**Product**

A seven-axis collaborative robot arm for bench work beside people. It sells from our catalogue to university labs, technical schools and small workshops. They want to teach it by hand and move it between benches.

**Volume and cost**
- 200 arms a year
- Parts and assembly: at most €14,000, without the control box

**Work**
- Payload 3 kg, accelerated at up to 1 g (60 N at the tool)
- Reach from shoulder axis to tool face: at least 800 mm
- Every joint: at least 120°/s
- Base and tool turn at least 160° each way; the elbow folds at least 150°
- Mass: at most 25 kg, so one person can lift it

**People**
- Notices contact anywhere along the arm and can be led by hand
- Takes a 50 N push at the wrist without damage
- Three-position enabling switch and teaching keys at the tool
- Holds its load when power fails
- No cables outside to snag
- State visible from the front and both sides

**Must fit**
- Bench plate: four M8 bolts on a 140 mm circle, two 6 mm dowels opposite each other on a 154 mm circle, each 10° from a bolt; arm upright
- Tools: ISO 9409-1-50-4-M6, plus an eight-pin M8 socket with 24 V, 0.5 A
- Our control box: 48 V DC, 12 A peak, 250 W typical; CAN bus; two 24 V stop lines; two enabling lines back to its safety relay

**Environment and service**
- Dry indoor rooms
- A failed joint is exchanged as a unit, without rewiring

**The maker**

We are a small precision machine shop with an assembly bench. No single mould or die may cost more than €5,000. Four fitters do all assembly.

The designer's answer:

**What hangs on the shoulder**

I start with the shoulder, because its torque sizes the rest. From shoulder to elbow I take 390 mm along the arm and 57 mm aside. From elbow to wrist it is 390 and 45, and from wrist to tool face 128 and 75. Stretched out, these add up to 394 + 393 + 148 = 935 mm. That is more than the 800 mm asked, but bench work mostly points the tool down. In that attitude the reach is 787 + 75 = 862 mm.

I estimate the whole arm at 17 kg. Castings can run thick, so for torque I use a heavy case of about 19.4 kg, with 12.5 kg beyond the shoulder and its centre 0.45 m out. Holding it takes 12.5 × 9.81 × 0.45 = 55 N m, and the payload adds 3 × 9.81 × 0.935 = 28 N m, so 83 N m in all. Accelerating the tool at 1 g adds about 65 N m (6.2 kg m² × 10.5 rad/s²), which makes 148 N m. The elbow needs about 34 N m to hold and 64 N m moving. The wrist pitch needs about 7 and 13 N m.

One drive size for all seven joints would be simplest to stock. But the bought parts of a large drive weigh 1.42 kg against 0.43 kg for a small one. Two large drives at the wrist, 0.8 m out, would add about 15 N m and take the shoulder to 98 N m. So I use three sizes, rated 85, 50 and 10 N m with peaks of 157, 82 and 28 N m: large for A1 and A2, medium for A3 and A4, small for A5 to A7.

For the reducer I compare a planetary gear with a strain wave set. Three arc minutes of planetary backlash is 0.8 mm at the tool, and a person leading the arm feels it. I buy strain wave cup sets, sizes 25, 20 and 14, at 100:1. Frameless motors of 1.4, 0.75 and 0.25 N m then give 98, 52 and 17 N m continuously at 70 % efficiency, above each rating. At 150°/s the motor turns at 2,500 rpm, and at 180°/s at 3,000 rpm.

Spring brakes of 1.2, 0.6 and 0.2 N m hold 120, 60 and 20 N m at the joints. That is above the rated loads and below the peaks, so that a jammed arm can slip before it breaks. The gear's friction adds to the hold, so the slip is to be tested.

**Feeling a push through a gear**

Motor current is the cheapest contact sensor. But the large motor ideally gives 140 N m and delivers 98. Those 42 N m of loss are 45 N at the tool, as much as a person's push. A force sensor at the wrist is blind to everything behind it. So every joint measures torque at its output.

The cost aim leaves €2,000 a joint even if nothing else cost anything, and bought torque sensors would take much of that. I make the sensor: a steel disc with four spokes, turned and milled from 42CrMo4, with a strain gauge on each spoke. In the large disc each spoke carries 157 / (4 × 0.0223) = 1,760 N at peak, or 44 MPa of mean shear over 10 × 4 mm. I estimate the corners at under 350 MPa. The gauges sit mid-spoke and don't show that, so corner stress and fatigue must be worked out before release. A crossed roller bearing beside the disc carries the bending, so the spokes see mostly torque.

**A hole through every joint**

With no cables outside, they must pass through the joints. Motor drivers in the control box would mean three phase leads for each of seven motors, plus sensors. I put a drive board in each joint instead, and ten cores run from board to board: four for power, six for signals. Two 6.5 A contacts a pole cover the 12 A peak.

Slip rings would allow endless turning, which nobody asks for. The harness twists inside a stainless tube of 14, 12 or 8 mm bore, tied into a keyed rubber bush at each end. The small drive is the worst, with 92 mm free for 179°. A core 2 mm off centre stretches by ½ × (2 × 3.12 / 92)², about 0.2 %.

Housings, bearing rings and end shields are turned from 6061-T6. Hubs and rotor shafts are 7075-T6. Large and medium drives share one drive board and one torque board.

**Links that fold and can still be cast**

If the upper arm and forearm lay on one line, folding would drive one into the other. The two side offsets put 57 + 45 = 102 mm between their axes at full fold, and the elbow reaches 175°.

The six links are hollow and bent. Milled from solid, the upper arm and forearm would have to be split and joined again, because no cutter reaches through their bent necks. Die casting would suit the walls, but one die costs far more than €5,000. I choose A356 sand castings with printed cores, bought in and finished on our mill. Walls are 3.5 mm, or 4 mm in the two castings that meet at the elbow. Drive seats get 10 mm ledges for M3 threads. Running seams are 0.5 mm, too narrow for a finger.

The base flange and column are round, so they are turned. Covers with free shapes are printed in PA12 and need no tool.

**The two ends**

The base takes the given bolts and dowels. Three green windows face the front and both sides, lit by one board; the supply socket takes the rear. Six M4 screws on a 102 mm circle hold the column. At 148 N m the worst one sees 4 × 148 / (6 × 0.102) = 970 N, well below its preload.

At the tool, a 7075-T6 flange carries the ISO pattern. Behind it a collar holds three keys and the enabling switch. The switch's two contacts run on their own cores to the box's safety relay and pass no chip. On each drive board one stop line switches the brake's supply and the other, behind it, that of the gate drivers, so either removes the torque.

**Putting it together, and taking it apart**

Each drive is built, shimmed and run in on the bench with its own length of harness, then drops into its link as a cartridge. That keeps fine work out of the arm. The column, A1 and shoulder go onto the base first, then A2, the upper arm with A3, A4, the forearm with A5, the hand with A6 and A7, and the tool end. Caps and hatches close last. Zero marks at each seam take a key for mastering.

To exchange a joint, the links beyond it come off, the harness parts at board sockets or one of three in-line plugs, and 8 or 12 screws release the cartridge. Inside it many seats are bonded, so repairing a drive needs heat.

**Check against the brief**

- Payload, 3 kg at 800 mm: met by calculation, about 71 N m against 85. At full stretch it is 83, and a load centred 100 mm beyond the tool face then exceeds the rating; how much less it may weigh there is to be worked out.
- 60 N at 1 g: to be tested. The shoulder needs 148 of its 157 N m at full stretch, and its motor must speed up its own rotor as well. That share, and the peak torque the motor needs for it, must be worked out before the motor is ordered.
- Reach: met, 935 mm against 800.
- Speed: set at 150 and 180°/s; to be tested under load. At 150°/s a stretched arm's tool hits at 2.62 × 0.935 = 2.4 m/s, whichever way it swings. So beside people the drives hold every part of the arm to 0.5 m/s. At full stretch that is 0.5 / 0.935 = 0.53 rad/s, or 31°/s. Even folded, the elbow is 0.394 m from the shoulder axis and the wrist 0.393 m from the elbow's, which allows 0.5 / 0.394 = 1.27 rad/s, or 73°/s. So beside people, shoulder pitch and elbow miss the 120°/s asked in every pose. The base and the upper arm's roll miss it whenever the arm reaches more than 0.24 m from their axes. Is that fast enough for the buyer, or should the arm run at full speed behind a guard? At full stretch the slowed blow carries ½ × 6.2 × 0.53² = 0.9 J instead of 21 J; whether that is gentle enough is to be tested. Folding links must move slower still.
- Ranges: met, ±179° at base and tool against 160°, and 175° at the elbow against 150°. The wrist pitch stops at −115° one way, because the collar would meet the forearm. All limits are in software; there are no mechanical stops. So nothing keeps a joint from overtwisting its harness while its brake is lifted to free a person; a stop or other guard against that must be worked out before release.
- Mass: met on estimate, 17 kg, or 19.4 kg in the heavy case, against 25.
- Contact and hand guiding: every joint senses torque; the threshold is to be tested. Missed on the fixed column and close to the shoulder axis, where a push has little or no lever. Would the buyer accept this, or pay for a touch-sensing sleeve there? Protection from pinching between folded links is missed too, and needs its own assessment. As links close, the drives must limit speed and pressing force; how far is to be worked out, and folding gets slower.
- 50 N push: met at rest by calculation, about 125 N m at the stretched shoulder, below the drive's peak. With the brake on, the joint may slip from 120. During a 1 g move at full stretch, the push would raise 148 N m to about 190, above the peak. So from 95 % of its peak, 149 N m at the shoulder, each drive eases its motor torque until the arm gives way, but never below what holds the arm up. Whether it acts in time, yet lets a plain move at 148 through, is to be tested.
- Enabling switch and keys: met.
- Power failure: met at rest by calculation, 120 against 83 N m at the shoulder. Leaving aside its rotor's inertia and the gear's friction, a stretched arm sinking at 150°/s runs on by ½ × 6.2 × 2.62² / (120 − 83) = 0.57 rad, about 33°, before it stops; that is to be tested. It is half a metre at the tool, one more reason for the 0.5 m/s beside people. From that speed the arm runs on by ½ × 6.2 × 0.53² / (120 − 83) = 0.024 rad, or 22 mm at the tool. What the brake's own delay adds is to be tested.
- No outside cables: met. Twisting life is to be tested.
- Visible state: windows on three sides; brightness to be tested.
- Bench plate, tool flange, tool socket and box lines: met in size and count. The base has four 9 mm holes on 140 mm and two 6 mm dowel holes on 154 mm, each 10° from a bolt. The flange has four M6 on 50 mm, and the socket eight pins with 24 V, 0.5 A. The six signal cores are the CAN pair, two stop lines and two enabling lines. The fits of the dowel holes and of the flange's centring recess and pin hole aren't in the model yet and must be set.
- 250 W typical: to be tested.
- Dry rooms: met, and only those. Hatches, printed covers and tool end have no gaskets.
- Joint exchange: met.
- Tooling limit: sand patterns and printing are chosen for it; not costed.
- Four fitters: at 1,600 hours a year each, they have 32 hours for an arm; to be tested.
- €14,000: not costed; parts, patterns and fitters' hours must be priced before release. Own torque discs, shared boards, sand castings and printed covers serve it.

The limits on speed, overload and pinching belong in the drives' software, and the arm can't be released until all three are there. Those on pinching still have to be worked out. The model that follows has none of the three, nor a sleeve on the column.

design.py (build123d, millimetres) builds the pieces and their assembly, and ends with product, the parts list, where each made piece names the folder of its shop programs. Its other words: bodies: what moves as one, the first standing still; joins: how the copies of a body hold; joints: a tree, each at 0 in the pose drawn; couples: gears, screws, belts and cables; cables: drawn only; order: each copy with the way it comes from, and how far; show: about six seconds of the product at work; stands: false if it is held, hung or bolted down; mounted: what a wall, door or bench holds; yearly: how many are made in a year; spec: the ratings, loads, sizes and flows of such a product; drives: what moves each axis; tools: tool points with their payload; tolerances: datums, sizes and fits that matter, by piece. Part 1 of 4:

FILE: design.py
"""Seven-axis collaborative arm for 3 kg, with a torque sensor in every joint."""

import functools
import math
from dataclasses import dataclass

from build123d import *


# ------------------------------------------------------------------ axes
SHOULDER_HEIGHT = 260  # mounting face to A2
UPPER_ARM, ELBOW_OFFSET = 390, 57  # A2 to A4, along A3 and beside it
FOREARM, FOREARM_OFFSET = 390, 45  # A4 to A6 along A5; A5 beside A4
WRIST_OFFSET, TOOL_LENGTH = 75, 128  # A7 beside A6; A6 to the tool face
POSE_A2, POSE_A4, POSE_A6 = 45, 157, 23
ROOT_SEAM, ELBOW_SEAM, HAND_SEAM = 90, 68, 69  # roll seams, from the nearest pitch axis
SPLIT, WRIST_SPLIT = 5, 44  # pitch seams, from the arm's middle plane
SEAM = 0.5  # running gap between two links
EDGE_BREAK = 0.3  # taken off the cut edges that a hand meets, which are drawn square
SADDLE = 1.5  # gap between a neck and its neighbour's drum
MARK_WIDTH, MARK_DEPTH, MARK_LENGTH = 3, 1, 4  # zero marks: a key drops into both rims of a seam when the arm stands upright
MARK_ANGLES = {"A1": -10, "A3": -40, "A5": 90, "A7": 90, "pitch": 180}

# ------------------------------------------------------------------ base
BASE_SIDE = [(81.5, 0), (83, 1.5), (83, 15), (82, 26), (74.5, 50)]  # radius, height
BASE_TOP, BASE_DECK, BASE_ROOM_D, BASE_HOLE_D = 50, 40, 115, 90  # inside
BASE_RECESS_D, BASE_RECESS = 129, 14  # takes light board and bottom plate
LOBE_R, LOBE_SPREAD, LOBE_D = 62, 22, 20  # light chambers behind the windows
BOLT_PCD, BOLT_HOLE, BOLT_POCKET, BOLT_SEAT = 140, 9, 17, 31  # for four M8 bolts
BASE_DOWEL_D, BASE_DOWEL_R, BASE_DOWEL_DEPTH, BASE_DOWEL_ANGLES = 6, 77, 8, (35, 215)
WINDOW_WIDTH, WINDOW_Z, WINDOW_R, WINDOW_BACK, WINDOW_ANGLES = (68, 65), (20, 37), (2.2, 6), 75, (-90, 0, 180)
SOCKET_Z, SOCKET_SEAT, SOCKET_SEAT_D, SOCKET_THREAD = 27, 77.5, 24, (16, 1.5)  # hybrid socket at the rear
LIGHT_BOARD_D, LIGHT_PCD, LIGHT_STANDOFF, PLATE_T = 128, 121, 8, 1.5
COLUMN_D, COLUMN_BORE, COLUMN_FOOT, COLUMN_RING = 113, 107, 48, 12
COLUMN_PCD, COLUMN_SCREWS, COLUMN_THREAD, COLUMN_DOWEL_ANGLE, COLUMN_DOWEL_L = 102, 6, 4, 15, 12
WAIST_D, WAIST_T, WAIST_PILOT, WAIST_RISE, WAIST_PIN_ANGLES = 106, 6, 84, 3, (10, 200)

# ------------------------------------------------------------------ links
WALL, LEDGE, LIP, STOCK = 3.5, 10, 8, 2  # casting wall, drive seat, cap seat, machining stock
# Inside corners of the cored rooms are drawn sharp, where the core is rounded to R3
# Drums: y, radius. Necks: z, x and y of the middle, width, depth, fullness, tip about y, tip about x.
# Feet, where a neck runs out on its drum: bearing, half angle, from y, to y, fullness, taper.
SHOULDER_DRUM = [(-94, 50.5), (-91, 53), (-86, 56), (-76, 57.6), (-55, 58), (46, 58)]
SHOULDER_NECK = [(-96, 0, 0, 113, 113, 2, 0, 0), (-88, 0, 0, 113, 113, 2, 0, 0), (-82, 0, -1, 113, 114, 2, 0, -2),
                 (-76, 0, -5, 113, 114, 2.05, 0, -2), (-71, 0, -11, 113, 113, 2.15, 0, -2), (-68, 0, -16, 113, 111, 2.25, 0, -2)]
SHOULDER_FOOT = (180, -76, -89, 13, 2.4, 0.36)
ELBOW_DRUM = [(-82, 45), (-79, 47.5), (-74, 51), (-64, 53), (-45, 53.5), (30, 53.5)]
UPPER_NECK = [(84, 0, 0, 113, 113, 2, 0, 0), (165, 0, 0, 113, 113, 2, 0, 0), (192, 1, -1, 110.5, 111, 2, 0, 0),
              (215, 5, -5, 99, 101, 2.15, 0, 0), (245, 13, -15, 80, 82, 2.4, 0, 0), (275, 17.5, -27, 67, 67, 2.65, -2, 0),
              (305, 16, -36, 62.5, 59, 2.8, -12, 0), (330, 9, -40, 61.5, 56, 2.8, -25, 0), (346, 0, -41, 61.5, 55, 2.7, -36, 0)]
UPPER_FOOT = (112, -54, -77, -4, 2.5, 0.1)
ELBOW_NECK = [(-74, 45, 0, 99, 99, 2, 0, 0), (-66, 45, 0, 99, 99, 2, 0, 0), (-59, 44.5, -1.5, 98, 99, 2, -4, -2),
              (-53, 43.5, -4.5, 96, 98, 2, -10, -3), (-47, 41, -9, 96, 96, 2.1, -17, -3)]
ELBOW_FOOT = (138, -66, -77, 16, 2.4, 0.15)
WRIST_DISC = [(30, 45.2), (54, 45), (68, 43), (78, 39), (84, 34)]
FORE_NECK = [(62, 0, 0, 99, 99, 2, 0, 0), (110, 0, 0, 99, 99, 2, 0, 0), (150, 0, 0, 97.5, 98, 2, 0, 0), (176, 0, 1, 94, 96, 2, 0, 0),
             (186, 0, 4.5, 91, 92, 2.1, 0, 0), (197, 0, 14, 86, 80, 2.3, 0, 0), (212, 0, 29, 75, 62, 2.7, 0, 0), (227, 0, 44, 65, 47, 3, 0, 0),
             (245, 0, 56, 57, 37, 3.2, 0, 0), (266, -1, 62, 53, 32, 3.2, 0, 0), (300, -2.5, 62.5, 52, 32, 3.2, 0, 0), (330, -4, 62.5, 52, 32, 3.2, 0, 0)]
FORE_FOOT = (186, -50, 41, 82, 3)
WRIST_DRUM = [(-56, 44.6), (-44, 45), (0, 46.2), (44, 45), (56, 44.6)]
HAND_BARREL = [(-92, 32), (-70, 37.5), (-45, 41.5), (-20, 43.4), (5, 44), (80, 44)]  # z, radius
HAND_FEET = (-90, 70, -74, 60, 2.3), (98, 72, -47, 47, 2.6)  # of the bridge, on barrel and drum
WRIST_TRIM = 130  # the wrist's end faces are cut this wide
ELBOW_WALL = 4  # of the two castings that meet at the elbow
SLEEVE_D, SLEEVE_END = 80, 140  # carries the A5 drive inside the forearm
ROOT_WEB, ACCESS_D = 8, 53  # driver's way to the A3 screws
PLUG_D, PLUG_T, PLUG_HEAD, PLUG_SEAT, PLUG_TILT = 12, 2.5, (14.1, 0.9), (14.5, 1.3), 15  # the plugs that close it

# ------------------------------------------------------------------ caps and covers
CAP_SCREW_SEAT, CAP_WALL, CAP_CORD, CAP_LAND = 3, 2, 1.5, 2.5
CAP_LIP, CAP_GROOVE = 1, (2, 1.15)  # the O-ring is stretched over the lip, in a groove of this width and depth
WRIST_CAP = [(45, 0), (44.5, 20, -20), (31, 63, -5), (0, 63)]  # radius, height, and a rounding
WRIST_CAP_PCD, WRIST_CAP_BORE, WRIST_CAP_SEAT, WRIST_BOSS_D = 74, 65, 4, 10
WRIST_WELL_D, WRIST_WELL_EDGE = 6.5, 0.5  # the screws' wells run out on the cone in a round lip, twice this radius thick
HAND_COVER_KINK, HAND_COVER_SLOPE = (84, -2), 39  # x and z where the cover's seam turns, and its slope from there
HAND_TOP, HAND_TOP_SLOPE, HAND_TOP_EDGE = -75.5, 10, 4
HAND_LIP, HAND_LIP_R, HAND_LIP_PLAY, HAND_SCREW_ANGLES = 11, (34, 40), 0.1, (0, 60)  # the cover's lip, its play in the hand's milled land, and its screws
HAND_LUG, HAND_LUG_D, HAND_LUG_Z, HAND_LUG_ROOT = (34.5, 14), 13, (-37.5, -27), 22  # takes the screw that draws the cover down on the drum's side
HAND_BOSS_D, HAND_BOSS_PLAY, HAND_BOSS_FLOOR, HAND_WELL_D, HAND_THREAD = 11, 0.4, 4, 7, 7  # the cover's boss, which stands in that lug
HAND_PAD_D, HAND_PAD_T = 30, 1
NUT_D, NUT_L, NUT_SEAT = 4, 4, 3.9  # heat-set M3 inserts in the lip
HATCH_GAP, HATCH_PAD, HATCH_RIM, HATCH_CORNER, HATCH_LUG, HATCH_WELL_D = 0.3, 6, 3, 6, 2.5, 5.2

# ------------------------------------------------------------------ tool end, along A7 from A6
NECK_D, NECK_STEP, NECK_SEAT_D, NECK_END, NECK_BORE = 88, 83, 78, 115, 64
COLLAR_SIDE = [(44, NECK_STEP), (52, 89), (53, 89.5), (53, 92), (49, 92), (49, 111), (53, 111), (53, 113.5), (50, NECK_END)]
INSERT_D, INSERT_WAIST_D, INSERT_RIM = 96, 88, 7
COLLAR_END, COLLAR_PLAY, COLLAR_SCREW_ANGLES = -21, 0.1, (45, 100)
KEYPAD_ANGLES, KEYPAD_T, KEYS, KEYPAD_Z = (-110, -28), 0.8, 3, 86
TAIL_ANGLE, TAIL_SLOT = -90, (8, 3)  # way of the keypad's tail with its plug
LAMP_D, LAMP_FLANGE, LAMP_L, LAMP_LEGS, LAMP_PITCH, LAMP_ASIDE, LIGHT_WAY = 3, (3.8, 1), 5.2, 4, 2.5, 8, 3.1  # two T-1 lamps in the neck's wall shine into the indicator
BUTTON_Z, BUTTON_SIZE, BUTTON_D = 102, (12, 20, 6), 8
BLOCK_X, BLOCK_WIDTH, BLOCK_Z, BLOCK_SCREW = (-48, -36), 40, (71, 103), (12, 97)
BLOCK_CORNER, BLOCK_EDGE, BLOCK_SEAT, BLOCK_RECESS = 2, 0.8, 3, (13, 1.5)  # the socket's collar lies in the recess
TOOL_SOCKET_Z, TOOL_SOCKET_D, TOOL_SOCKET_OUT, INDICATOR_T = 89, 8, 10.5, 4
FLANGE_STEP, FLANGE_PCD, FLANGE_SCREWS, FLANGE_SEAT = 121, 71, 8, 3
FLANGE_HOLLOW = 58  # inside its pilot
ISO_RIM, ISO_RECESS, ISO_RECESS_DEPTH, ISO_PCD, ISO_PIN, ISO_PIN_DEPTH = 63, 31.5, 6, 50, 6, 7  # ISO 9409-1-50-4-M6
TOOL_WEB, TOOL_BOARD_D, TOOL_BOARD_BORE, TOOL_BOARD_PCD = 6, 60, 20, 50

# ------------------------------------------------------------------ drives
PITCH = {2: 0.4, 2.5: 0.45, 3: 0.5, 4: 0.7, 5: 0.8, 6: 1.0}
CLEAR = {2: 2.4, 2.5: 2.9, 3: 3.4, 4: 4.5, 5: 5.5, 6: 6.6}
COUNTERBORE = {2.5: 5, 3: 6, 4: 7.5}
WASHERS = {3: (3.2, 6, 0.5), 4: (4.3, 9, 0.8), 5: (5.3, 10, 1)}  # ISO 7089, and ISO 7092 for M3; 300 HV: bore, outside, thickness
RATIO = 100
# The harness has four power cores (AWG 20, 1.3 thick; from A5 on AWG 24, 0.95) and six signal cores (AWG 26, 0.8), which pack to 4 and 3.4 in a 0.25 sleeve.
JACK_HEIGHT, ARM_CABLE, WRIST_CABLE, CORE = 3.5, 4.5, 4, 1.3  # the harness as a bundle, and where its cores lie side by side
LEAD_IN, SLIP, PILOT_PLAY, TIGHT, BOND = 0.4, 0.02, 0.12, 0.02, 0.05  # chamfer; play of a seat and of a large pilot, press and bond line, on the diameter
SQUEEZE = 0.2  # oversize of rubber, on the diameter
SHIM_T, NIP = 0.2, 0.015  # the bearing ring lands on the housing's rim; a shim, picked to the measured depth, makes it nip the roller bearing by so much
BEARING_SEAT, RING_T, RING_LAND, RING_PILOT, SEAL_T, HUB_PROUD = 3, 5.5, 3, 1, 4, 7
RIM_CORD, RIM_REBATE = 1, (1.3, 0.8)  # O-ring round the roller bearing, and its room's width and depth
RING_NUT_T, RING_NUT_WALL, RING_NUT_PITCH, RING_NUT_RUN, SPANNER_HOLE = 2.7, 4.5, 0.75, 4.2, 2  # clamps the bearing's inner ring on the hub; it is locked with threadlocker
PILOT_T, DOWEL_D, DOWEL_L, DOWEL_ANGLE, GAUGE_WAY = 5, 3, 8, 11.25, 2.5
PIN_PROUD, PIN_HOLE = 3, 4  # a locating pin stands out less than the pilot beside it, which so leads
PILOT_POSITION, PIN_POSITION = 0.025, 0.02  # zones round their true places in which the pilots and pin holes on both sides of a hub's faces lie
RING_THREAD, BRAKE_THREAD, CAP_THREAD, WAIST_THREAD, LIGHT_THREAD, FLANGE_THREAD, STANDOFF_THREAD = 7.5, 8.5, 6, 7.5, 7, 6.5, 7  # depths
FOIL_T, FLAT, BUSH_L, BUSH_WALL, GAUGE_LEAD = 0.2, 0.6, 4, 1, 1  # friction foil, flats for the brake's hub, cable bush, torque board's lead
BUSH_NECK, BUSH_NECK_WALL, BUSH_KEY = 3, 1.5, 2  # a tie draws the bush's slit neck onto the harness; a half-round key takes the twist
BUSH_TOP, TIE_STRAP, TIE_HEAD = BUSH_WALL + BUSH_NECK, (1.8, 0.8), (3.2, 3, 2.8)  # strap: width, thickness; head: height, length, width
LINING_T, AIR_GAP, BRAKE_HUB_L, BRAKE_HUB_WALL, BRAKE_TEETH, BRAKE_TOOTH, FLOAT = 2.4, 0.2, 4.5, 1.6, 6, (0.9, 4), 0.1  # tooth: height, width; the disc's play on them
GEAR_WALL, HUB_RECESS, PLUG_WEB, BODY_LAND, BODY_RELIEF = 9.5, 10, 4, 11, 2
DISC_BOSS, DISC_SCREW_SPREAD, GAUGE_POCKET = 1.5, 16.5, (2, 1.5, 2)  # the hub's pocket over a spoke: depth, run past the spoke, corner
SHIELD_T, SHIELD_PILOT, SHIELD_WALL, SPIGOT, ROTOR_OVER, SHAFT_SEAL = 1, 1.8, 2, 1, 1.5, 3
BRAKE_FLANGE, STANDOFF, BOARD_T, TORQUE_BOARD_T, RING_GAP, ENCODER_T, PEG = 2, 6, 1.6, 1, 0.5, 2, 1.5


@dataclass(frozen=True)
class Drive:
    """One size of joint drive. z = 0 is the back of its flange, and the output looks toward +z."""
    name: str
    frame: int  # size of the strain wave gear
    torque: tuple  # rated, peak, N m; at 70 % efficiency the motors give 98, 52 and 17 N m for good
    bearing: tuple  # crossed roller bearing: bore, outside, width, rollers' circle, roller
    flange: tuple  # outside, bolt circle, screws to the link
    spline: tuple  # circular spline and stator: outside; width, bolt circle, screws, thread, screw length
    cup: tuple  # flexspline: length, boss, boss thickness, bore, bolt circle, screws, thread, screw length
    motor: tuple  # stack, end winding, stator bore, rotor bore, N m, bare rim, sleeve of its three leads
    rotor_bearing: tuple  # bore, outside, width
    rear_bearing: tuple  # the same, of the one in the end shield
    tube_bearing: tuple  # number, bore, outside, width
    tube_bore: float
    cable: float  # the harness that runs through it
    plug: tuple  # wave generator's screws: circle, thread, length
    shaft_rear: float
    hub: tuple  # seal seat, pilot, bolt circle, link's thread, its screw length, link's web, disc's thread, its screw length
    disc: tuple  # outside, thickness, centre, spoke width, radius that the slots reach, slot; under 350 MPa at peak torque
    brake: tuple  # coil body, length, N m: it holds the rated load, slips under the joint's peak, and gives to a person's push
    board: tuple  # outside, circle free of parts, standoffs' circle, bore, place of the motor's plug
    torque_board: tuple  # outside, bore
    grams: tuple  # bearing, gear set, stator, rotor, brake

    body = property(lambda s: s.spline[0] + 9)
    seat = property(lambda s: s.flange[0] + 1.5)  # the link's room round the flange
    brake_pcd = property(lambda s: s.spline[0] + 4.3)
    teeth = property(lambda s: s.frame * 2.54)
    tube = property(lambda s: s.tube_bearing[1])
    front = property(lambda s: BEARING_SEAT + s.bearing[2])
    rim = property(lambda s: s.front - RING_PILOT)  # where housing and bearing ring meet
    face = property(lambda s: s.front + HUB_PROUD)
    head = property(lambda s: s.face + PILOT_T)
    cup_z = property(lambda s: -s.disc[1])  # the torque disc lies on the hub's end, at z = 0
    boss_z = property(lambda s: s.cup_z - FOIL_T)
    spline_z = property(lambda s: s.boss_z - s.cup[0])
    bearing_z = property(lambda s: s.spline_z - 1 - s.rotor_bearing[2])
    wall_z = property(lambda s: s.spline_z - GEAR_WALL)
    stack_z = property(lambda s: s.wall_z - 1.5 - s.motor[1] - s.motor[0])
    rear = property(lambda s: s.stack_z - s.motor[1] - 2.5)
    shield_z = property(lambda s: s.rear - SHIELD_T)
    tail_z = property(lambda s: s.shield_z + SPIGOT + 0.2)  # of the rear bearing
    lining_z = property(lambda s: s.shield_z - BRAKE_FLANGE)
    brake_z = property(lambda s: s.shield_z - s.brake[1])
    seal_z = property(lambda s: s.brake_z + s.tube_bearing[3] + 0.5)
    board_z = property(lambda s: s.brake_z - STANDOFF)
    tube_z = property(lambda s: s.brake_z - 2 * RING_GAP - ENCODER_T)
    back_z = property(lambda s: s.board_z - BOARD_T)
    bore_depth = property(lambda s: s.face - s.cup_z - s.hub[7])  # of the disc screws' counterbores
    screw_seat = property(lambda s: s.hub[2] + WASHERS[s.hub[3]][1] + 1)  # milled on the back of a cast web
    dowel_r = property(lambda s: s.hub[0] / 2 - 2.8)
    lead_r = property(lambda s: (s.cup[3] + s.hub[1]) / 4)
    notch_y = property(lambda s: s.brake[0] / 2 - 5.5)  # where the leads' way through shield and brake begins


LARGE = Drive("Large", 25, (85, 157), (60, 90, 13, 74.2, 4.9), (106, 100, 12), (85, 10, 75, 12, 4, 16), (31.8, 40, 5, 20, 30, 8, 4, 10), (13, 5.5, 63, 51, 1.4, 2.2, 4.3),
              (40, 52, 7), (35, 44, 5), (6803, 17, 26, 5), 14, ARM_CABLE, (29, 3, 10), 32, (68, 36, 52, 5, 16, 6, 4, 20), (64, 4, 37, 10, 28.3, 4), (82, 12, 1.2),
              (70, 19, 60, 12, 15.5), (33, 20.4), (300, 420, 332, 113, 255))
MEDIUM = Drive("Medium", 20, (50, 82), (50, 80, 13, 64.3, 4.9), (94, 87, 8), (70, 7.5, 62, 12, 3, 16), (28.8, 32, 4, 16, 24, 8, 3, 8), (10, 5, 51, 40, 0.75, 2, 3.9),
               (30, 42, 7), (30, 37, 4), (6802, 15, 24, 5), 12, ARM_CABLE, (23, 3, 10), 29, (58, 30, 42, 4, 16, 6, 3, 20), (54, 3.5, 30, 8, 23.3, 3), (68, 11, 0.6),
               LARGE.board, LARGE.torque_board, (270, 270, 192, 67, 160))
SMALL = Drive("Small", 14, (10, 28), (40, 65, 10, 52, 3.8), (79, 72, 8), (50, 6, 44, 6, 3, 12), (24.5, 23, 3, 11, 17, 6, 3, 6), (8, 4, 35, 28, 0.25, 1.6, 3),
              (20, 32, 7), (25, 32, 4), (6800, 10, 19, 5), 8, WRIST_CABLE, (15.5, 2, 8), 23, (47, 25, 33, 3, 12, 6, 2.5, 16), (42, 2.5, 23, 6, 18.4, 2.5), (48, 10, 0.2),
              (58, 12, 41, 8, 11.5), (25, 12), (160, 90, 83, 24, 75))
SIZES = LARGE, MEDIUM, SMALL
RING_SCREWS, PLUG_SCREWS, BRAKE_SCREWS, HUB_SCREWS, SPOKES = 4, 4, 3, 8, 4
LEAD_WAY, NOTCH_CORNER, BRAKE_ANGLE, READER_ANGLE, READER_SPAN, WAIST_WAY, WAIST_NOTCH = 11, 3, 30, 330, 50, 6.6, 6
GAUGE_SIZE, GAUGE_GRID, GRID_ANGLE, COUPLER_SIZE = (4, 3, 0.2), (2.4, 1.2, 0.05), 45, (24, 8, 7)
QUARTERS = [360 * k / SPOKES for k in range(SPOKES)]
GAUGES = ["Strain gauge", "Mirrored strain gauge"] * (SPOKES // 2)  # the hands alternate from spoke to spoke, and so round the bridge
WAIST_ANGLES = [quarter + a for quarter in range(0, 360, 90) for a in (45, 75)]  # the shoulder's screws pass the A1 flange here


@dataclass(frozen=True)
class Cap:
    """A turned cap on the end of a drum."""
    rim: float  # y of its seat
    d: float
    top_d: float
    height: float
    pcd: float
    bore: float  # of the opening that it closes


SHOULDER_CAP, ELBOW_CAP, WRIST_LID = Cap(91, 104, 82, 15, 94, 83), Cap(79, 93, 74, 13, 83, 73), Cap(78, 76, 62, 8, 64, 53)


@dataclass(frozen=True)
class Hatch:
    """An access cover: the middle of its seat and how that is tipped, its length and widths, and its screws' spacing."""
    at: tuple
    tip: tuple
    length: float
    widths: tuple
    screws: float
    screw_seat: float
    notched: bool = False  # its screws' wells run out into the seam

    place = property(lambda s: Pos(*s.at) * Rot(*s.tip))


UPPER_HATCH = Hatch((-29.5, -10.5, 228), (0, -60, 0), 38, (40, 40), 32, 1.5)
FORE_HATCH = Hatch((0, 0.5, 207.5), (32, 0, 90), 58, (52, 46), 42.5, 1.5, notched=True)

# ------------------------------------------------------------------ where links and drives stand
ALONG_Y, BACK_Y, TURNED_OVER = Rot(-90, 0, 0), Rot(90, 0, 0), Rot(180, 0, 0)
UP, DOWN = (0, 0, 1), (0, 0, -1)
AT_ELBOW, AT_WRIST, AT_BARREL = Pos(-ELBOW_OFFSET, 0, UPPER_ARM), Pos(0, 0, FOREARM), Pos(WRIST_OFFSET, 0, 0)
SHOULDER = Pos(0, 0, SHOULDER_HEIGHT)
ROOT = SHOULDER * Rot(0, POSE_A2, 0)
ELBOW = ROOT * AT_ELBOW * Rot(0, -POSE_A4, 0)
FORE = ELBOW * Pos(FOREARM_OFFSET, 0, 0)
HAND = FORE * AT_WRIST * Rot(0, -POSE_A6, 0)
TOOL = HAND * AT_BARREL
COLUMN_TOP = SHOULDER_HEIGHT - ROOT_SEAM - SEAM
A1_HEIGHT = SHOULDER_HEIGHT - ROOT_SEAM - WAIST_RISE - WAIST_T - LARGE.face
PITCH_SEAT = Pos(0, SPLIT, 0) * ALONG_Y
A3_SEAT = Pos(0, 0, ROOT_SEAM + MEDIUM.face) * TURNED_OVER
A5_SEAT, A5_CLOCK = Pos(0, 0, SLEEVE_END), 22.5
A6_SEAT = Pos(0, WRIST_SPLIT + SEAM - SMALL.face, 0) * ALONG_Y
A7_SEAT = Pos(0, 0, HAND_SEAM + SEAM - SMALL.face)
HAND_TOP_PLANE = AT_BARREL * Pos(0, 0, HAND_TOP) * Rot(0, -HAND_TOP_SLOPE, 0) * TURNED_OVER


# ------------------------------------------------------------------ plain features
def polar(r, angle):
    return r * math.cos(math.radians(angle)), r * math.sin(math.radians(angle))


def circle(pcd, count, start=0):
    return [polar(pcd / 2, start + 360 * k / count) for k in range(count)]


def rod(d, z0, z1, at=(0, 0)):
    return Solid.make_cylinder(d / 2, abs(z1 - z0), Plane((*at, min(z0, z1))))


def drum(d, y0, y1):
    return ALONG_Y * rod(d, y0, y1)


def block(xs, ys, zs):
    return Solid.make_box(*(abs(b - a) for a, b in (xs, ys, zs)), Plane((min(xs), min(ys), min(zs))))


def holes(d, z0, z1, spots):
    return [rod(d, z0, z1, at) for at in spots]


def tapped(d, z, depth, spots):
    """Blind threads from the face at z; a negative depth goes down."""
    return [rod(d, z, z + depth, at) + rod(round(d - PITCH[d], 2), z, z + depth + math.copysign(2 * PITCH[d], depth), at) for at in spots]


def corners(points):
    """A closed outline as (start, middle of an arc or None, end). A point's third value is a chamfer, or a radius if negative."""
    runs = []
    for k, point in enumerate(points):
        here, size = Vector(point[:2]), point[2] if len(point) > 2 else 0
        back, on = ((Vector(points[(k + step) % len(points)][:2]) - here).normalized() for step in (-1, 1))
        half = math.radians(back.get_angle(on)) / 2
        reach = size if size >= 0 else -size / math.tan(half)
        middle = here + (back + on).normalized() * (-size / math.sin(half) + size) if size < 0 else None
        runs.append((here + back * reach, middle, here + on * reach))
    lines = [(run[2], None, after[0]) for run, after in zip(runs, runs[1:] + runs[:1])]
    return [piece for pair in zip(runs, lines) for piece in pair if (piece[2] - piece[0]).length > 1e-6]


def outline(points):
    return Face(Wire([Edge.make_line(a, b) if middle is None else Edge.make_three_point_arc(a, middle, b) for a, middle, b in corners(points)]))


def section(points):
    """A half section of radius and z, ready to revolve."""
    return Plane.XZ * outline(points)


def prism(face, z0, z1):
    return Solid.extrude(Pos(0, 0, z0) * face, (0, 0, z1 - z0))


def cut(*tools):
    add([tool for group in tools for tool in (group if isinstance(group, list) else [group])], mode=Mode.SUBTRACT)


def placed(place, tools):
    return [place * tool for tool in tools]


def turned(points):
    with BuildPart() as ring:
        revolve(section(points), Axis.Z)
    return ring.part


def band(bore, d, z0, z1, edge=0.3):
    return [(bore / 2, z0, edge), (d / 2, z0, edge), (d / 2, z1, edge), (bore / 2, z1, edge)]


def hexagon(flats):
    return outline([polar(flats / math.sqrt(3), 60 * k + 30) for k in range(6)])


# ------------------------------------------------------------------ flowing skins
AROUND, DIP = 36, 0.1  # points round a section; slope at which a blend enters its drum


def through(rows, at):
    """The row at a given first value, on curves that pass through all rows and never overshoot them."""
    k = max(0, min(len(rows) - 2, sum(r[0] <= at for r in rows) - 1))
    rate = lambda i: [(b - a) / (rows[i + 1][0] - rows[i][0]) for a, b in zip(rows[i], rows[i + 1])]
    slope = lambda i: [2 * p * q / (p + q) if p * q > 0 else 0 for p, q in zip(rate(max(i - 1, 0)), rate(min(i, len(rows) - 2)))]
    h = rows[k + 1][0] - rows[k][0]
    t = (at - rows[k][0]) / h
    return [(1 + 2 * t) * (1 - t) ** 2 * a + t * (1 - t) ** 2 * h * p + t * t * (3 - 2 * t) * b + t * t * (t - 1) * h * q
            for a, b, p, q in zip(rows[k], rows[k + 1], slope(k), slope(k + 1))]


def oval(full):
    """Points round a unit outline; full is 2 for a circle and more for a squarer one."""
    ways = circle(2, AROUND, 180 / AROUND)
    return [(u / r, v / r) for u, v in ways for r in [(abs(u) ** full + abs(v) ** full) ** (1 / full)]]


def sections(rows, step):
    """Outlines at even steps through a neck's rows."""
    count, out = round((rows[-1][0] - rows[0][0]) / step), []
    for k in range(count + 1):
        z, x, y, width, depth, full, tip_y, tip_x = through(rows, rows[0][0] + (rows[-1][0] - rows[0][0]) * k / count)
        across, deep = (v.rotate(Axis.Y, tip_y).rotate(Axis.X, tip_x) for v in (Vector(width / 2, 0, 0), Vector(0, depth / 2, 0)))
        out.append([Vector(x, y, z) + across * u + deep * v for u, v in oval(full)])
    return out


def footprint(rows, place, bearing, spread, y0, y1, full, taper=0):
    """Where a blend runs out on a drum: points, the ways on from them along the drum, and the ways into it."""
    def spot(u, v):
        y = (y0 + y1) / 2 + v * (y1 - y0) / 2
        z, x = polar(through(rows, y)[1], bearing + u * spread * (1 - taper * v))
        return (place * Pos(x, y, z)).position
    points = [spot(u, v) for u, v in oval(full)]
    normals = [(spot(u + 0.001, v) - p).cross(spot(u, v + 0.001) - p).normalized() for p, (u, v) in zip(points, oval(full))]
    ways = [(points[(k + 1) % AROUND] - points[k - 1]).cross(n).normalized() for k, n in enumerate(normals)]
    return points, ways, [n * -math.copysign(1, spread) for n in normals]


def arriving(start, points, ways, inward, corner):
    """The ways in which a neck meets its drum: nearly tangent, but straight on where it makes a corner at the joint."""
    out = []
    for a, b, way, into, (_, v) in zip(start, points, ways, inward, oval(2)):
        chord, share = (b - a).normalized(), corner * (max(v + 0.2, 0) / 1.2) ** 2
        along = (chord - into * chord.dot(into) + way * 0.5).normalized()
        out.append(((along + into * DIP) * (1 - share) + chord * share).normalized())
    return out


def heading(before, after):
    return [(b - a).normalized() for a, b in zip(before, after)]


def blend(start, start_ways, end, end_ways, count):
    """Outlines from one outline to another, tangent at both."""
    def point(a, p, b, q, t):
        reach = 0.36 * (b - a).length
        return a * (1 - t) ** 3 + (a + p * reach) * 3 * t * (1 - t) ** 2 + (b - q * reach) * 3 * t * t * (1 - t) + b * t ** 3
    return [[point(*line, k / count) for line in zip(start, start_ways, end, end_ways)] for k in range(1, count + 1)]


def sunk(points, ways, centre, normal):
    """Outlines that lead a blend on inside its drum and end flat."""
    flat = [centre + (p - centre - normal * (p - centre).dot(normal)) * 0.6 for p in points]
    return blend(points, ways, flat, heading(points, flat), 7)


def inset(outlines, wall, smooth=0):
    """The same outlines, a wall further in, and evened out where they crowd."""
    out = []
    for i, ring in enumerate(outlines):
        along = heading(outlines[max(i - 1, 0)], outlines[min(i + 1, len(outlines) - 1)])
        normals = [(ring[(k + 1) % AROUND] - ring[k - 1]).cross(along[k]).normalized() for k in range(AROUND)]
        out.append([p - n * wall for p, n in zip(ring, normals)])
    for _ in range(smooth):
        out[1:-1] = [[(a + b * 2 + c) / 4 for a, b, c in zip(*rings)] for rings in zip(out, out[1:], out[2:])]
    return out


def lofted(outlines):
    """A solid through the outlines, each drawn as two tangent halves."""
    def half(ring, first, pace):
        at, steps = lambda k: ring[k % AROUND], range(AROUND // 2 + 1)
        ways = [((at(k + 1) - at(k - 1)) * 8 - at(k + 2) + at(k - 2)) / (12 * pace) for k in (first, first + AROUND // 2)]
        return Edge.make_spline([at(first + k) for k in steps], ways, parameters=[k * pace for k in steps], scale=False)
    return Solid.make_loft([Wire([half(ring, 0, 1), half(ring, AROUND // 2, 2)]) for ring in outlines])


def barrel(rows, wall=0):
    """A drum about y."""
    ys = [rows[0][0] + (rows[-1][0] - rows[0][0]) * (1 - math.cos(math.pi * k / 24)) / 2 for k in range(25)]
    side = Edge.make_spline([(wall - through(rows, y)[1], y) for y in ys])
    return Solid.revolve(Face(Wire([side, *Wire.make_polygon([side @ 1, (0, ys[-1]), (0, ys[0]), side @ 0], close=False).edges()])), 360, Axis.Y)


@functools.cache
def limb(name, wall=0):
    """A neck that flows into its drum; with a wall, the room inside it."""
    neck, step, rows, place, foot, count, corner = {
        "shoulder": (SHOULDER_NECK, 2.8, SHOULDER_DRUM, Pos(), SHOULDER_FOOT, 14, 1),
        "upper arm": (UPPER_NECK, 8, ELBOW_DRUM, AT_ELBOW, UPPER_FOOT, 6, 0.3),
        "elbow": (ELBOW_NECK, 3, ELBOW_DRUM, Pos(), ELBOW_FOOT, 10, 1),
        "forearm": (FORE_NECK, 6, WRIST_DISC, AT_WRIST, FORE_FOOT, 5, 0)}[name]
    outlines = sections(neck, step)
    points, ways, inward = footprint(rows, place, *foot)
    ways = arriving(outlines[-1], points, ways, inward, corner)
    outlines += blend(outlines[-1], heading(*outlines[-2:]), points, ways, count)
    outlines = inset(outlines, wall, 4 if corner == 1 else 0) if wall else outlines
    centre, normal = (place * Pos(0, (foot[2] + foot[3]) / 2, 0)).position, (place * Rot(0, foot[0], 0)).z_axis.direction
    return lofted(outlines + sunk(outlines[-1], ways, centre, normal)) + place * barrel(rows, wall)


@functools.cache
def hand_skin(wall=0):
    """The A7 barrel and the A6 drum, with the bridge that flows between them."""
    at, across = AT_BARREL * BACK_Y, Vector(1, 0, 0)
    order = [(AROUND * 3 // 4 - 1 - k) % AROUND for k in range(AROUND)]
    p, v, down = ([row[k] for k in order] for row in footprint(HAND_BARREL, at, *HAND_FEET[0]))
    q, w, into = footprint(WRIST_DRUM, Pos(), *HAND_FEET[1])
    v, w = [a + b * DIP for a, b in zip(v, down)], [a + b * DIP for a, b in zip(w, into)]
    bridge = [p] + blend(p, [-way for way in v], q, w, 10)
    bridge = inset(bridge, -wall) if wall else bridge
    bridge = sunk(bridge[0], v, AT_BARREL.position, across)[::-1] + bridge + sunk(bridge[-1], w, Vector(), across)
    return lofted(bridge) + barrel(WRIST_DRUM, wall) + at * barrel(HAND_BARREL, wall)


# ------------------------------------------------------------------ what the links share
FAR = 200  # reach of a trimming cut


def mount_spots(s):
    return circle(s.flange[1], s.flange[2])


def hub_spots(s, clock=0):
    return circle(s.hub[2], HUB_SCREWS, clock)


def dowel_spot(s, clock=0):
    return polar(s.dowel_r, DOWEL_ANGLE + clock)


def housing_pin_angle(s):
    return 180 + 90 / s.flange[2]


def housing_pin_spot(s):
    return polar(s.flange[1] / 2, housing_pin_angle(s))


def cap_spots(cap):
    return circle(cap.pcd, 4, 45)


def led_in(d, z0, z1):
    """A bore from its mouth at z0, with a lead-in."""
    way = math.copysign(LEAD_IN, z1 - z0)
    return Solid.revolve(section([(0, z0), (d / 2 + LEAD_IN, z0), (d / 2, z0 + way), (d / 2, z1), (0, z1)]), 360, Axis.Z)


def pin_hole(z, depth, at):
    """The hole that takes a locating pin's head, from the face at z; a negative depth goes down."""
    return Pos(*at) * led_in(DOWEL_D + SLIP, z, z + depth)


def seam_marks(seam, angle, r):
    """Places of a joint's zero marks, below and above its seam; x looks outward and z out of the link."""
    below = seam * Rot(0, 0, angle) * Pos(r, 0, 0)
    return below, below * Pos(0, 0, SEAM) * TURNED_OVER


MARKS = {"A1": seam_marks(Pos(0, 0, COLUMN_TOP), MARK_ANGLES["A1"], COLUMN_D / 2), "A2": seam_marks(PITCH_SEAT, MARK_ANGLES["pitch"], SHOULDER_DRUM[-1][1]),
         "A3": seam_marks(Pos(0, 0, ROOT_SEAM), MARK_ANGLES["A3"], COLUMN_D / 2), "A4": seam_marks(PITCH_SEAT, MARK_ANGLES["pitch"], ELBOW_DRUM[-1][1]),
         "A5": seam_marks(Pos(0, 0, ELBOW_SEAM), MARK_ANGLES["A5"], FORE_NECK[0][3] / 2), "A6": seam_marks(Pos(0, WRIST_SPLIT, 0) * ALONG_Y, MARK_ANGLES["pitch"], WRIST_CAP[0][0]),
         "A7": seam_marks(Pos(0, 0, HAND_SEAM), MARK_ANGLES["A7"], NECK_D / 2)}


def zero_mark(place):
    return place * prism(outline([(-MARK_DEPTH, -MARK_WIDTH / 2, -MARK_DEPTH), (3, -MARK_WIDTH / 2), (3, MARK_WIDTH / 2), (-MARK_DEPTH, MARK_WIDTH / 2, -MARK_DEPTH)]), -MARK_LENGTH, SEAM / 2)


def countersunk(depth):
    """The hole for a countersunk M3 screw, from just under the face."""
    return turned([(0, 1), (4.4, 1), (1.7, -1.7), (1.7, -depth), (0, -depth)])


def drive_seat(s):
    """Pilot bore, threads and pin hole of the ledge that carries a drive."""
    return [led_in(s.body, 0, -LEDGE - 1), *tapped(3, 0, -LEDGE, mount_spots(s)), pin_hole(0, -PIN_HOLE, housing_pin_spot(s))]


def output_seat(s, web, clock=0):
    """Pilot bore, screw holes and pin hole of the web that a drive turns."""
    z0, z1 = s.face, s.face + web
    return [led_in(s.hub[1], z0, z1 + 1), *holes(CLEAR[s.hub[3]], z0, z1, hub_spots(s, clock)), pin_hole(z0, web, dowel_spot(s, clock))]


def seat_pad(s, web, stock):
    """Stock on the back of a cast web, which is milled off to seat the washers of its screws."""
    return rod(s.screw_seat, s.face + web - 1, s.face + web + stock)


def cap_seat(cap):
    """Threads under a cap, in the cap's own coordinates."""
    return tapped(2.5, 0, -CAP_THREAD, cap_spots(cap))


def cap_place(cap, side):
    return Pos(0, side * cap.rim, 0) * (ALONG_Y if side > 0 else BACK_Y)


def saddle(rows, wall=0):
    return 2 * (rows[-1][1] + SADDLE + wall)


def carrier_room(room, place, rows, s, cap):
    """Leaves ledge, saddle wall and cap seat standing in a drum that holds a drive."""
    solid = [drum(2 * rows[-1][1] - 2, SPLIT - LEDGE, SPLIT), drum(saddle(rows, WALL), SPLIT - WALL, FAR), drum(2 * FAR, LIP - cap.rim, -FAR)]
    return room - placed(place, solid) + placed(place, [drum(s.body - 2 * STOCK, -LEDGE - 1, 20), drum(cap.bore, -cap.rim - 12, 1 + LIP - cap.rim)])


def driven_room(room, rows, s, cap, stock):
    """Leaves web, saddle wall and cap seat standing in a drum that a drive turns."""
    web = SPLIT + s.face
    solid = [drum(2 * rows[-1][1] - 2, 0, web + s.hub[5]), drum(saddle(rows, WALL), -FAR, SPLIT + SEAM + WALL), drum(2 * FAR, cap.rim - LIP, FAR)]
    cored = [drum(s.seat - 2 * STOCK, -10, web - STOCK), drum(s.hub[1] - 2 * STOCK, 0, web + LEDGE), drum(cap.bore, cap.rim - LIP - 1, cap.rim + 12)]
    return room - solid - PITCH_SEAT * seat_pad(s, s.hub[5], stock) + cored


def carrier_ends(rows, cap, stock):
    return [drum(saddle(rows), SPLIT + stock, FAR), drum(FAR, -cap.rim - stock, -FAR)]


def driven_ends(rows, cap, stock):
    return [drum(saddle(rows), SPLIT + SEAM - stock, -FAR), drum(FAR, cap.rim + stock, FAR)]


def driven_seats(s, cap):
    return placed(PITCH_SEAT, [rod(s.seat, 0, s.face), *output_seat(s, s.hub[5])]) + placed(cap_place(cap, 1), cap_seat(cap))


def hatch_points(hatch, grow=0):
    (wide, narrow), half, r = hatch.widths, hatch.length / 2 + grow, -(HATCH_CORNER + grow)
    return [(-half, -wide / 2 - grow, r), (half, -narrow / 2 - grow, r), (half, narrow / 2 + grow, r), (-half, wide / 2 + grow, r)]


def hatch_spots(hatch):
    return [(0, side * hatch.screws / 2) for side in (-1, 1)]


def hatch_opening(hatch):
    """The way through the seat, waisted by the two screw lugs."""
    (x0, y0, r), (x1, y1, _) = hatch_points(hatch, -HATCH_RIM)[:2]
    lug, edge = -hatch.screws / 2 + HATCH_LUG, (y0 + y1) / 2
    side = [(x0, y0, r), (-10, edge, r), (-3, lug, r), (3, lug, r), (10, edge, r), (x1, y1, r)]
    return side + [(x, -y, r) for x, y, r in side[::-1]]


def hatch_pad(hatch):
    return hatch.place * prism(outline(hatch_points(hatch, HATCH_RIM)), -HATCH_PAD, 15)


def hatch_seat(hatch):
    tools = [prism(outline(hatch_points(hatch)), 0, 15), prism(outline(hatch_opening(hatch)), -HATCH_PAD - 0.5, 1), *holes(2.5, 0, -HATCH_PAD, hatch_spots(hatch))]
    return placed(hatch.place, tools)


# ------------------------------------------------------------------ cast links: outside (with stock for the foundry), cored room, piece
def shoulder_outside(stock=0):
    return limb("shoulder") - [rod(FAR, -ROOT_SEAM - stock, -FAR), *carrier_ends(SHOULDER_DRUM, SHOULDER_CAP, stock)]


def shoulder_room():
    room = limb("shoulder", WALL) - rod(FAR, 9 - ROOT_SEAM, -FAR) + rod(WAIST_PILOT - 2 * STOCK, 11 - ROOT_SEAM, -ROOT_SEAM - 12)
    return carrier_room(room, Pos(), SHOULDER_DRUM, LARGE, SHOULDER_CAP)


def waist_spots():
    return [polar(LARGE.flange[1] / 2, a) for a in WAIST_ANGLES]


def waist_pin_spots():
    return [polar(LARGE.flange[1] / 2, a) for a in WAIST_PIN_ANGLES]


def make_shoulder():
    with BuildPart() as shoulder:
        add(shoulder_outside())
        cut(shoulder_room())
        cut(led_in(WAIST_PILOT, -ROOT_SEAM, PILOT_T + 1 - ROOT_SEAM), tapped(3, -ROOT_SEAM, WAIST_THREAD, waist_spots()), [pin_hole(-ROOT_SEAM, PIN_HOLE, at) for at in waist_pin_spots()])
        cut(placed(PITCH_SEAT, drive_seat(LARGE)), placed(cap_place(SHOULDER_CAP, -1), cap_seat(SHOULDER_CAP)))
        cut(zero_mark(SHOULDER.inverse() * MARKS["A1"][1]), zero_mark(MARKS["A2"][0]))
    return shoulder.part


def root_outside(stock=0):
    return TURNED_OVER * limb("shoulder") - [rod(FAR, ROOT_SEAM + stock, FAR), *driven_ends(SHOULDER_DRUM, SHOULDER_CAP, stock)]


def root_room(stock=0):
    under = ROOT_SEAM - ROOT_WEB
    room = driven_room(TURNED_OVER * limb("shoulder", WALL) - rod(FAR, under, FAR), SHOULDER_DRUM, LARGE, SHOULDER_CAP, stock)
    return room - A3_SEAT * seat_pad(MEDIUM, ROOT_WEB, stock) + rod(ACCESS_D, 30, under - 4) + rod(MEDIUM.hub[1] - 2 * STOCK, 60, ROOT_SEAM + 12)


def plug_places():
    """The access plugs' seats, each under one of the A3 screws that the drum hides; z looks out of the drum."""
    spots = [(round(x), y) for x, y in hub_spots(MEDIUM) if y > SPLIT]
    return [Pos(0, y, 0) * Rot(0, 180 - PLUG_TILT * ((x > 0) - (x < 0)), 0) * Pos(0, 0, SHOULDER_DRUM[-1][1] - PLUG_SEAT[1]) for x, y in spots]


def make_upper_arm_root():
    with BuildPart() as root:
        add(root_outside())
        cut(root_room())
        cut(driven_seats(LARGE, SHOULDER_CAP), placed(A3_SEAT, output_seat(MEDIUM, ROOT_WEB)))
        cut([place * (rod(PLUG_D, 0, -8) + rod(PLUG_SEAT[0], 0, 5)) for place in plug_places()])
        cut(zero_mark(MARKS["A2"][1]), zero_mark(MARKS["A3"][0]))
    return root.part


def upper_outside(stock=0):
    return limb("upper arm") - [rod(FAR, 0, ROOT_SEAM + SEAM - stock), *placed(AT_ELBOW, carrier_ends(ELBOW_DRUM, ELBOW_CAP, stock))]


def upper_room():
    room = limb("upper arm", ELBOW_WALL) - [A3_SEAT * rod(FAR, STOCK, -LEDGE), hatch_pad(UPPER_HATCH)]
    room += placed(A3_SEAT, [rod(MEDIUM.body - 2 * STOCK, STOCK + 1, -LEDGE - 1), rod(90, 10, MEDIUM.face + 12)])
    return carrier_room(room, AT_ELBOW, ELBOW_DRUM, MEDIUM, ELBOW_CAP)


def make_upper_arm():
    with BuildPart() as arm:
        add(upper_outside())
        cut(upper_room())
        cut(A3_SEAT * rod(MEDIUM.seat, 0, 10))
        cut(placed(A3_SEAT, drive_seat(MEDIUM)), placed(AT_ELBOW * PITCH_SEAT, drive_seat(MEDIUM)))
        cut(placed(AT_ELBOW * cap_place(ELBOW_CAP, -1), cap_seat(ELBOW_CAP)), hatch_seat(UPPER_HATCH))
        cut(zero_mark(MARKS["A3"][1]), zero_mark(AT_ELBOW * MARKS["A4"][0]))
    return arm.part


ON_A5 = (FOREARM_OFFSET, 0)


def elbow_outside(stock=0):
    body = TURNED_OVER * limb("elbow") - [rod(2 * FAR, ELBOW_SEAM + stock, FAR), *driven_ends(ELBOW_DRUM, ELBOW_CAP, stock)]
    return body + rod(SLEEVE_D, ELBOW_SEAM - 1, SLEEVE_END + stock, ON_A5)


def elbow_room(stock=0):
    room = driven_room(TURNED_OVER * limb("elbow", ELBOW_WALL) - rod(2 * FAR, ELBOW_SEAM - 5, FAR), ELBOW_DRUM, MEDIUM, ELBOW_CAP, stock)
    return room + rod(SLEEVE_D - 2 * ELBOW_WALL, ELBOW_SEAM - 8, SLEEVE_END - LEDGE, ON_A5) + rod(SMALL.body - 2 * STOCK, ELBOW_SEAM, SLEEVE_END + 12, ON_A5)

def make_forearm_root():
    with BuildPart() as root:
        add(elbow_outside())
        cut(elbow_room())
        cut(driven_seats(MEDIUM, ELBOW_CAP), placed(Pos(*ON_A5) * A5_SEAT, drive_seat(SMALL)))
        cut(zero_mark(MARKS["A4"][1]), zero_mark(Pos(*ON_A5) * MARKS["A5"][0]))
    return root.part


def fore_outside(stock=0):
    wrist = [drum(WRIST_TRIM, 0, WRIST_SPLIT + SEAM - stock), drum(WRIST_TRIM, WRIST_LID.rim + stock, FAR)]
    return limb("forearm") - [rod(FAR, 0, ELBOW_SEAM + SEAM - stock), *placed(AT_WRIST, wrist)]


def fore_room(stock=0):
    s, web = SMALL, WRIST_SPLIT + SEAM + SMALL.hub[5]
    solid = [A5_SEAT * rod(FAR, s.face - STOCK, s.face + s.hub[5]), hatch_pad(FORE_HATCH), AT_WRIST * drum(110, 0, web), AT_WRIST * drum(90, WRIST_LID.rim - LIP, FAR)]
    cored = [rod(80, ELBOW_SEAM - 12, 80), A5_SEAT * rod(s.hub[1] - 2 * STOCK, 0, s.face + LEDGE),
             AT_WRIST * drum(s.hub[1] - 2 * STOCK, WRIST_SPLIT - 12, web + STOCK + 1), AT_WRIST * drum(WRIST_LID.bore, web + LEDGE, WRIST_LID.rim + 12)]
    return limb("forearm", WALL) - solid - [seat * seat_pad(s, s.hub[5], stock) for seat in (A5_SEAT, AT_WRIST * A6_SEAT)] + cored


def make_forearm():
    with BuildPart() as arm:
        add(fore_outside())
        cut(fore_room())
        cut(A5_SEAT * rod(SMALL.seat, 10, SMALL.face))
        cut(placed(A5_SEAT, output_seat(SMALL, SMALL.hub[5], A5_CLOCK)), placed(AT_WRIST * A6_SEAT, output_seat(SMALL, SMALL.hub[5])))
        cut(placed(AT_WRIST * cap_place(WRIST_LID, 1), cap_seat(WRIST_LID)), hatch_seat(FORE_HATCH))
        cut(zero_mark(MARKS["A5"][1]), zero_mark(AT_WRIST * MARKS["A6"][1]))
    return arm.part


def behind_seam(gap=0):
    """All that lies on the hand cover's side of its seam."""
    (x, z), run = HAND_COVER_KINK, 80
    points = [(x + run, z - gap), (x, z - gap), (x - run, z - gap - run * math.tan(math.radians(HAND_COVER_SLOPE))), (x - run, -FAR), (x + run, -FAR)]
    return Solid.extrude(Pos(0, -FAR / 2, 0) * section(points), (0, FAR, 0))


def hand_outside(stock=0):
    ends = [drum(WRIST_TRIM, side * (WRIST_SPLIT + stock), side * FAR) for side in (-1, 1)]
    return hand_skin() - [*ends, AT_BARREL * rod(FAR, HAND_SEAM + stock, FAR), behind_seam(stock)]


def hand_lug():
    (x, y), end = HAND_LUG, HAND_LUG_Z[1]
    return rod(HAND_LUG_D, end, HAND_TOP, HAND_LUG) + block((HAND_LUG_ROOT, x), (y - HAND_LUG_D / 2, y + HAND_LUG_D / 2), (end, HAND_TOP))


def hand_land(stock):
    """The land in the barrel's mouth that the cover's lip is screwed to."""
    x, z = HAND_COVER_KINK
    return AT_BARREL * turned(band(2 * (HAND_LIP_R[1] + HAND_LIP_PLAY - stock), NECK_D - 2, z - 2 * STOCK, z + HAND_LIP, 0)) & block((x, FAR), (-FAR, FAR), (-FAR, FAR))


def hand_room(stock=0):
    s, seats = SMALL, (A6_SEAT, AT_BARREL * A7_SEAT)
    solid = [seat * rod(89, -LEDGE, FAR) for seat in seats] + [drum(89, LIP - WRIST_SPLIT, -FAR)]
    cored = [seat * tool for seat in seats for tool in (rod(s.body - 2 * STOCK, -LEDGE - 1, 5), rod(s.seat - 2 * STOCK, STOCK, s.face + 12))]
    return hand_skin(WALL) - solid - [hand_lug(), hand_land(stock)] + cored + drum(WRIST_CAP_BORE, LIP + 1 - WRIST_SPLIT, -WRIST_SPLIT - 12)


WRIST_CAP_PLACE = Pos(0, -WRIST_SPLIT, 0) * BACK_Y


def hand_screw_places():
    """The hand cover's countersunk screws; z looks outward from the barrel's face."""
    return [AT_BARREL * Rot(0, 0, a) * Pos(HAND_BARREL[-1][1] - 0.2, 0, HAND_COVER_KINK[1] + HAND_LIP / 2) * Rot(0, 90, 0) for a in HAND_SCREW_ANGLES]


def make_hand():
    with BuildPart() as hand:
        add(hand_outside())
        cut(hand_room())
        for seat in (A6_SEAT, AT_BARREL * A7_SEAT):
            cut(placed(seat, [rod(SMALL.seat, 0, SMALL.face), *drive_seat(SMALL)]))
        cut(placed(WRIST_CAP_PLACE, tapped(3, 0, -CAP_THREAD, circle(WRIST_CAP_PCD, 4))))
        cut([place * Rot(0, 0, 45) * countersunk(6) for place in hand_screw_places()])
        cut(rod(HAND_BOSS_D + HAND_BOSS_PLAY, HAND_LUG_Z[0], HAND_TOP, HAND_LUG), tapped(3, HAND_LUG_Z[0], HAND_THREAD, [HAND_LUG]))
        cut(zero_mark(MARKS["A6"][0]), zero_mark(AT_BARREL * MARKS["A7"][0]))
    return hand.part


# ------------------------------------------------------------------ caps and covers
def cap_section(cap):
    r, top, bore = cap.d / 2, cap.top_d / 2, cap.bore / 2
    return [(0, cap.height - CAP_WALL), (min(top - 3, bore - 2.5), cap.height - CAP_WALL, -1), (bore, CAP_LAND), (bore, 0),
            (r, 0, 0.3), (r, CAP_LAND), (top, cap.height, -6), (0, cap.height)]


def cap_groove(cap):
    """Inner and outer diameter of the O-ring's groove."""
    inner = cap.bore + 2 * CAP_LIP
    return inner, inner + 2 * CAP_GROOVE[0]


def make_cap(cap):
    with BuildPart() as lid:
        revolve(section(cap_section(cap)), Axis.Z)
        revolve(section(band(*cap_groove(cap), 0, CAP_GROOVE[1], 0)), Axis.Z, mode=Mode.SUBTRACT)
        cut(holes(CLEAR[2.5], 0, cap.height, cap_spots(cap)), holes(COUNTERBORE[2.5], CAP_SCREW_SEAT, cap.height, cap_spots(cap)))
    return lid.part


def cap_ring_bore(cap):
    """As sold; it is stretched by a hundredth, so it stays in its cap."""
    return cap_groove(cap)[0] - 1


def make_o_ring(bore, cord):
    with BuildPart() as ring:
        Torus((bore + cord) / 2, cord / 2)
    return ring.part


def make_wrist_cap():
    inner = [(max(p[0] - CAP_WALL, 0), max(p[1] - CAP_WALL, 0), *p[2:]) for p in WRIST_CAP]
    spots = circle(WRIST_CAP_PCD, 4)
    room = turned([(0, 0), *inner]) - holes(WRIST_BOSS_D, 0, FAR, spots) - [Rot(0, 0, 90 * k) * block((WRIST_CAP_PCD / 2, 50), (-WRIST_BOSS_D / 2, WRIST_BOSS_D / 2), (0, FAR)) for k in range(4)]
    with BuildPart() as cap:
        revolve(section([(0, 0), *WRIST_CAP]), Axis.Z)
        cut(room)
        cut(holes(CLEAR[3], 0, WRIST_CAP_SEAT, spots), holes(WRIST_WELL_D, WRIST_CAP_SEAT, FAR, spots))
        cone = cap.faces().filter_by(GeomType.CONE).sort_by(SortBy.AREA)[-1]
        fillet(cone.edges().filter_by(GeomType.BSPLINE), WRIST_WELL_EDGE)
    return cap.part


def make_hand_cover():
    (kink_x, kink_z), foot = HAND_COVER_KINK, HAND_LUG_Z[0]
    lip = AT_BARREL * turned(band(2 * HAND_LIP_R[0], 2 * HAND_LIP_R[1], kink_z - 6, kink_z + HAND_LIP)) + AT_BARREL * turned(band(2 * HAND_LIP_R[1] - 2, 84, kink_z - 6, kink_z, 0))
    with BuildPart() as cover:
        add(hand_skin() & behind_seam())
        cut(HAND_TOP_PLANE * rod(FAR, 0, FAR))
        fillet(cover.faces().sort_by(HAND_TOP_PLANE.z_axis)[-1].edges(), HAND_TOP_EDGE)
        cut(hand_skin(WALL) - HAND_TOP_PLANE * rod(FAR, -3, FAR) - rod(HAND_BOSS_D, foot, -FAR, HAND_LUG))
        add(Pos(*HAND_LUG, foot) * turned([(0, 0), (HAND_BOSS_D / 2, 0, LEAD_IN), (HAND_BOSS_D / 2, -10), (0, -10)]))
        cut(rod(CLEAR[3], foot, -FAR, HAND_LUG), rod(HAND_WELL_D, foot - HAND_BOSS_FLOOR, -FAR, HAND_LUG))
        add(lip & block((kink_x + 2, FAR), (-FAR, FAR), (-FAR, FAR)))
        cut([place * hole for place in hand_screw_places() for hole in (rod(NUT_D, 0, -NUT_SEAT - NUT_L), rod(CLEAR[3], 0, -11))])
        add(HAND_TOP_PLANE * turned([(0, -1), (HAND_PAD_D / 2, -1), (HAND_PAD_D / 2, HAND_PAD_T, 0.6), (0, HAND_PAD_T)]))
    return cover.part


def make_hatch(hatch, name):
    with BuildPart() as cover:
        extrude(outline(hatch_points(hatch, -HATCH_GAP)), 15, dir=(0, 0, 1))
        add(hatch.place.inverse() * limb(name), mode=Mode.INTERSECT)
        cut(holes(CLEAR[2.5], 0, 15, hatch_spots(hatch)), holes(HATCH_WELL_D, hatch.screw_seat, 15, hatch_spots(hatch)))
        if hatch.notched:
            cut([block((-HATCH_WELL_D / 2, HATCH_WELL_D / 2), (y, math.copysign(FAR, y)), (hatch.screw_seat, 15)) for _, y in hatch_spots(hatch)])
    return cover.part


# ------------------------------------------------------------------ base
def base_section():
    seat = (COLUMN_D + PILOT_PLAY) / 2
    return [(BASE_RECESS_D / 2, 0, LEAD_IN), *BASE_SIDE[:-1], (*BASE_SIDE[-1], 0.8), (seat, BASE_TOP, LEAD_IN), (seat, COLUMN_FOOT), (BASE_HOLE_D / 2, COLUMN_FOOT, LEAD_IN),
            (BASE_HOLE_D / 2, BASE_DECK), (BASE_ROOM_D / 2, BASE_DECK), (BASE_ROOM_D / 2, BASE_RECESS), (BASE_RECESS_D / 2, BASE_RECESS)]


def window_points(grow=0):
    (low, high), (z0, z1), (r0, r1) = WINDOW_WIDTH, WINDOW_Z, WINDOW_R
    side = [(low / 2 + grow, z0 - grow, -r0 - grow), (high / 2 + grow, z1 + grow, -r1 - grow)]
    return side + [(-y, z, r) for y, z, r in side[::-1]]


def window_way(grow=0):
    return Solid.extrude(Plane.YZ.offset(LOBE_R) * outline(window_points(grow)), (30, 0, 0))


def lobes(grow=0):
    with BuildSketch() as plan:
        for quarter in range(0, 360, 90):
            SlotArc(Edge.make_circle(LOBE_R, start_angle=quarter - LOBE_SPREAD, end_angle=quarter + LOBE_SPREAD), LOBE_D + 2 * grow)
    return plan.sketch


def column_spots():
    return circle(COLUMN_PCD, COLUMN_SCREWS)


def column_dowel_spot():
    return polar(COLUMN_PCD / 2, COLUMN_DOWEL_ANGLE)


def light_spots():
    return circle(LIGHT_PCD, 4, 45)


def base_dowel_spots():
    return [polar(BASE_DOWEL_R, a) for a in BASE_DOWEL_ANGLES]


SOCKET_PLACE = Pos(0, SOCKET_SEAT, SOCKET_Z) * ALONG_Y
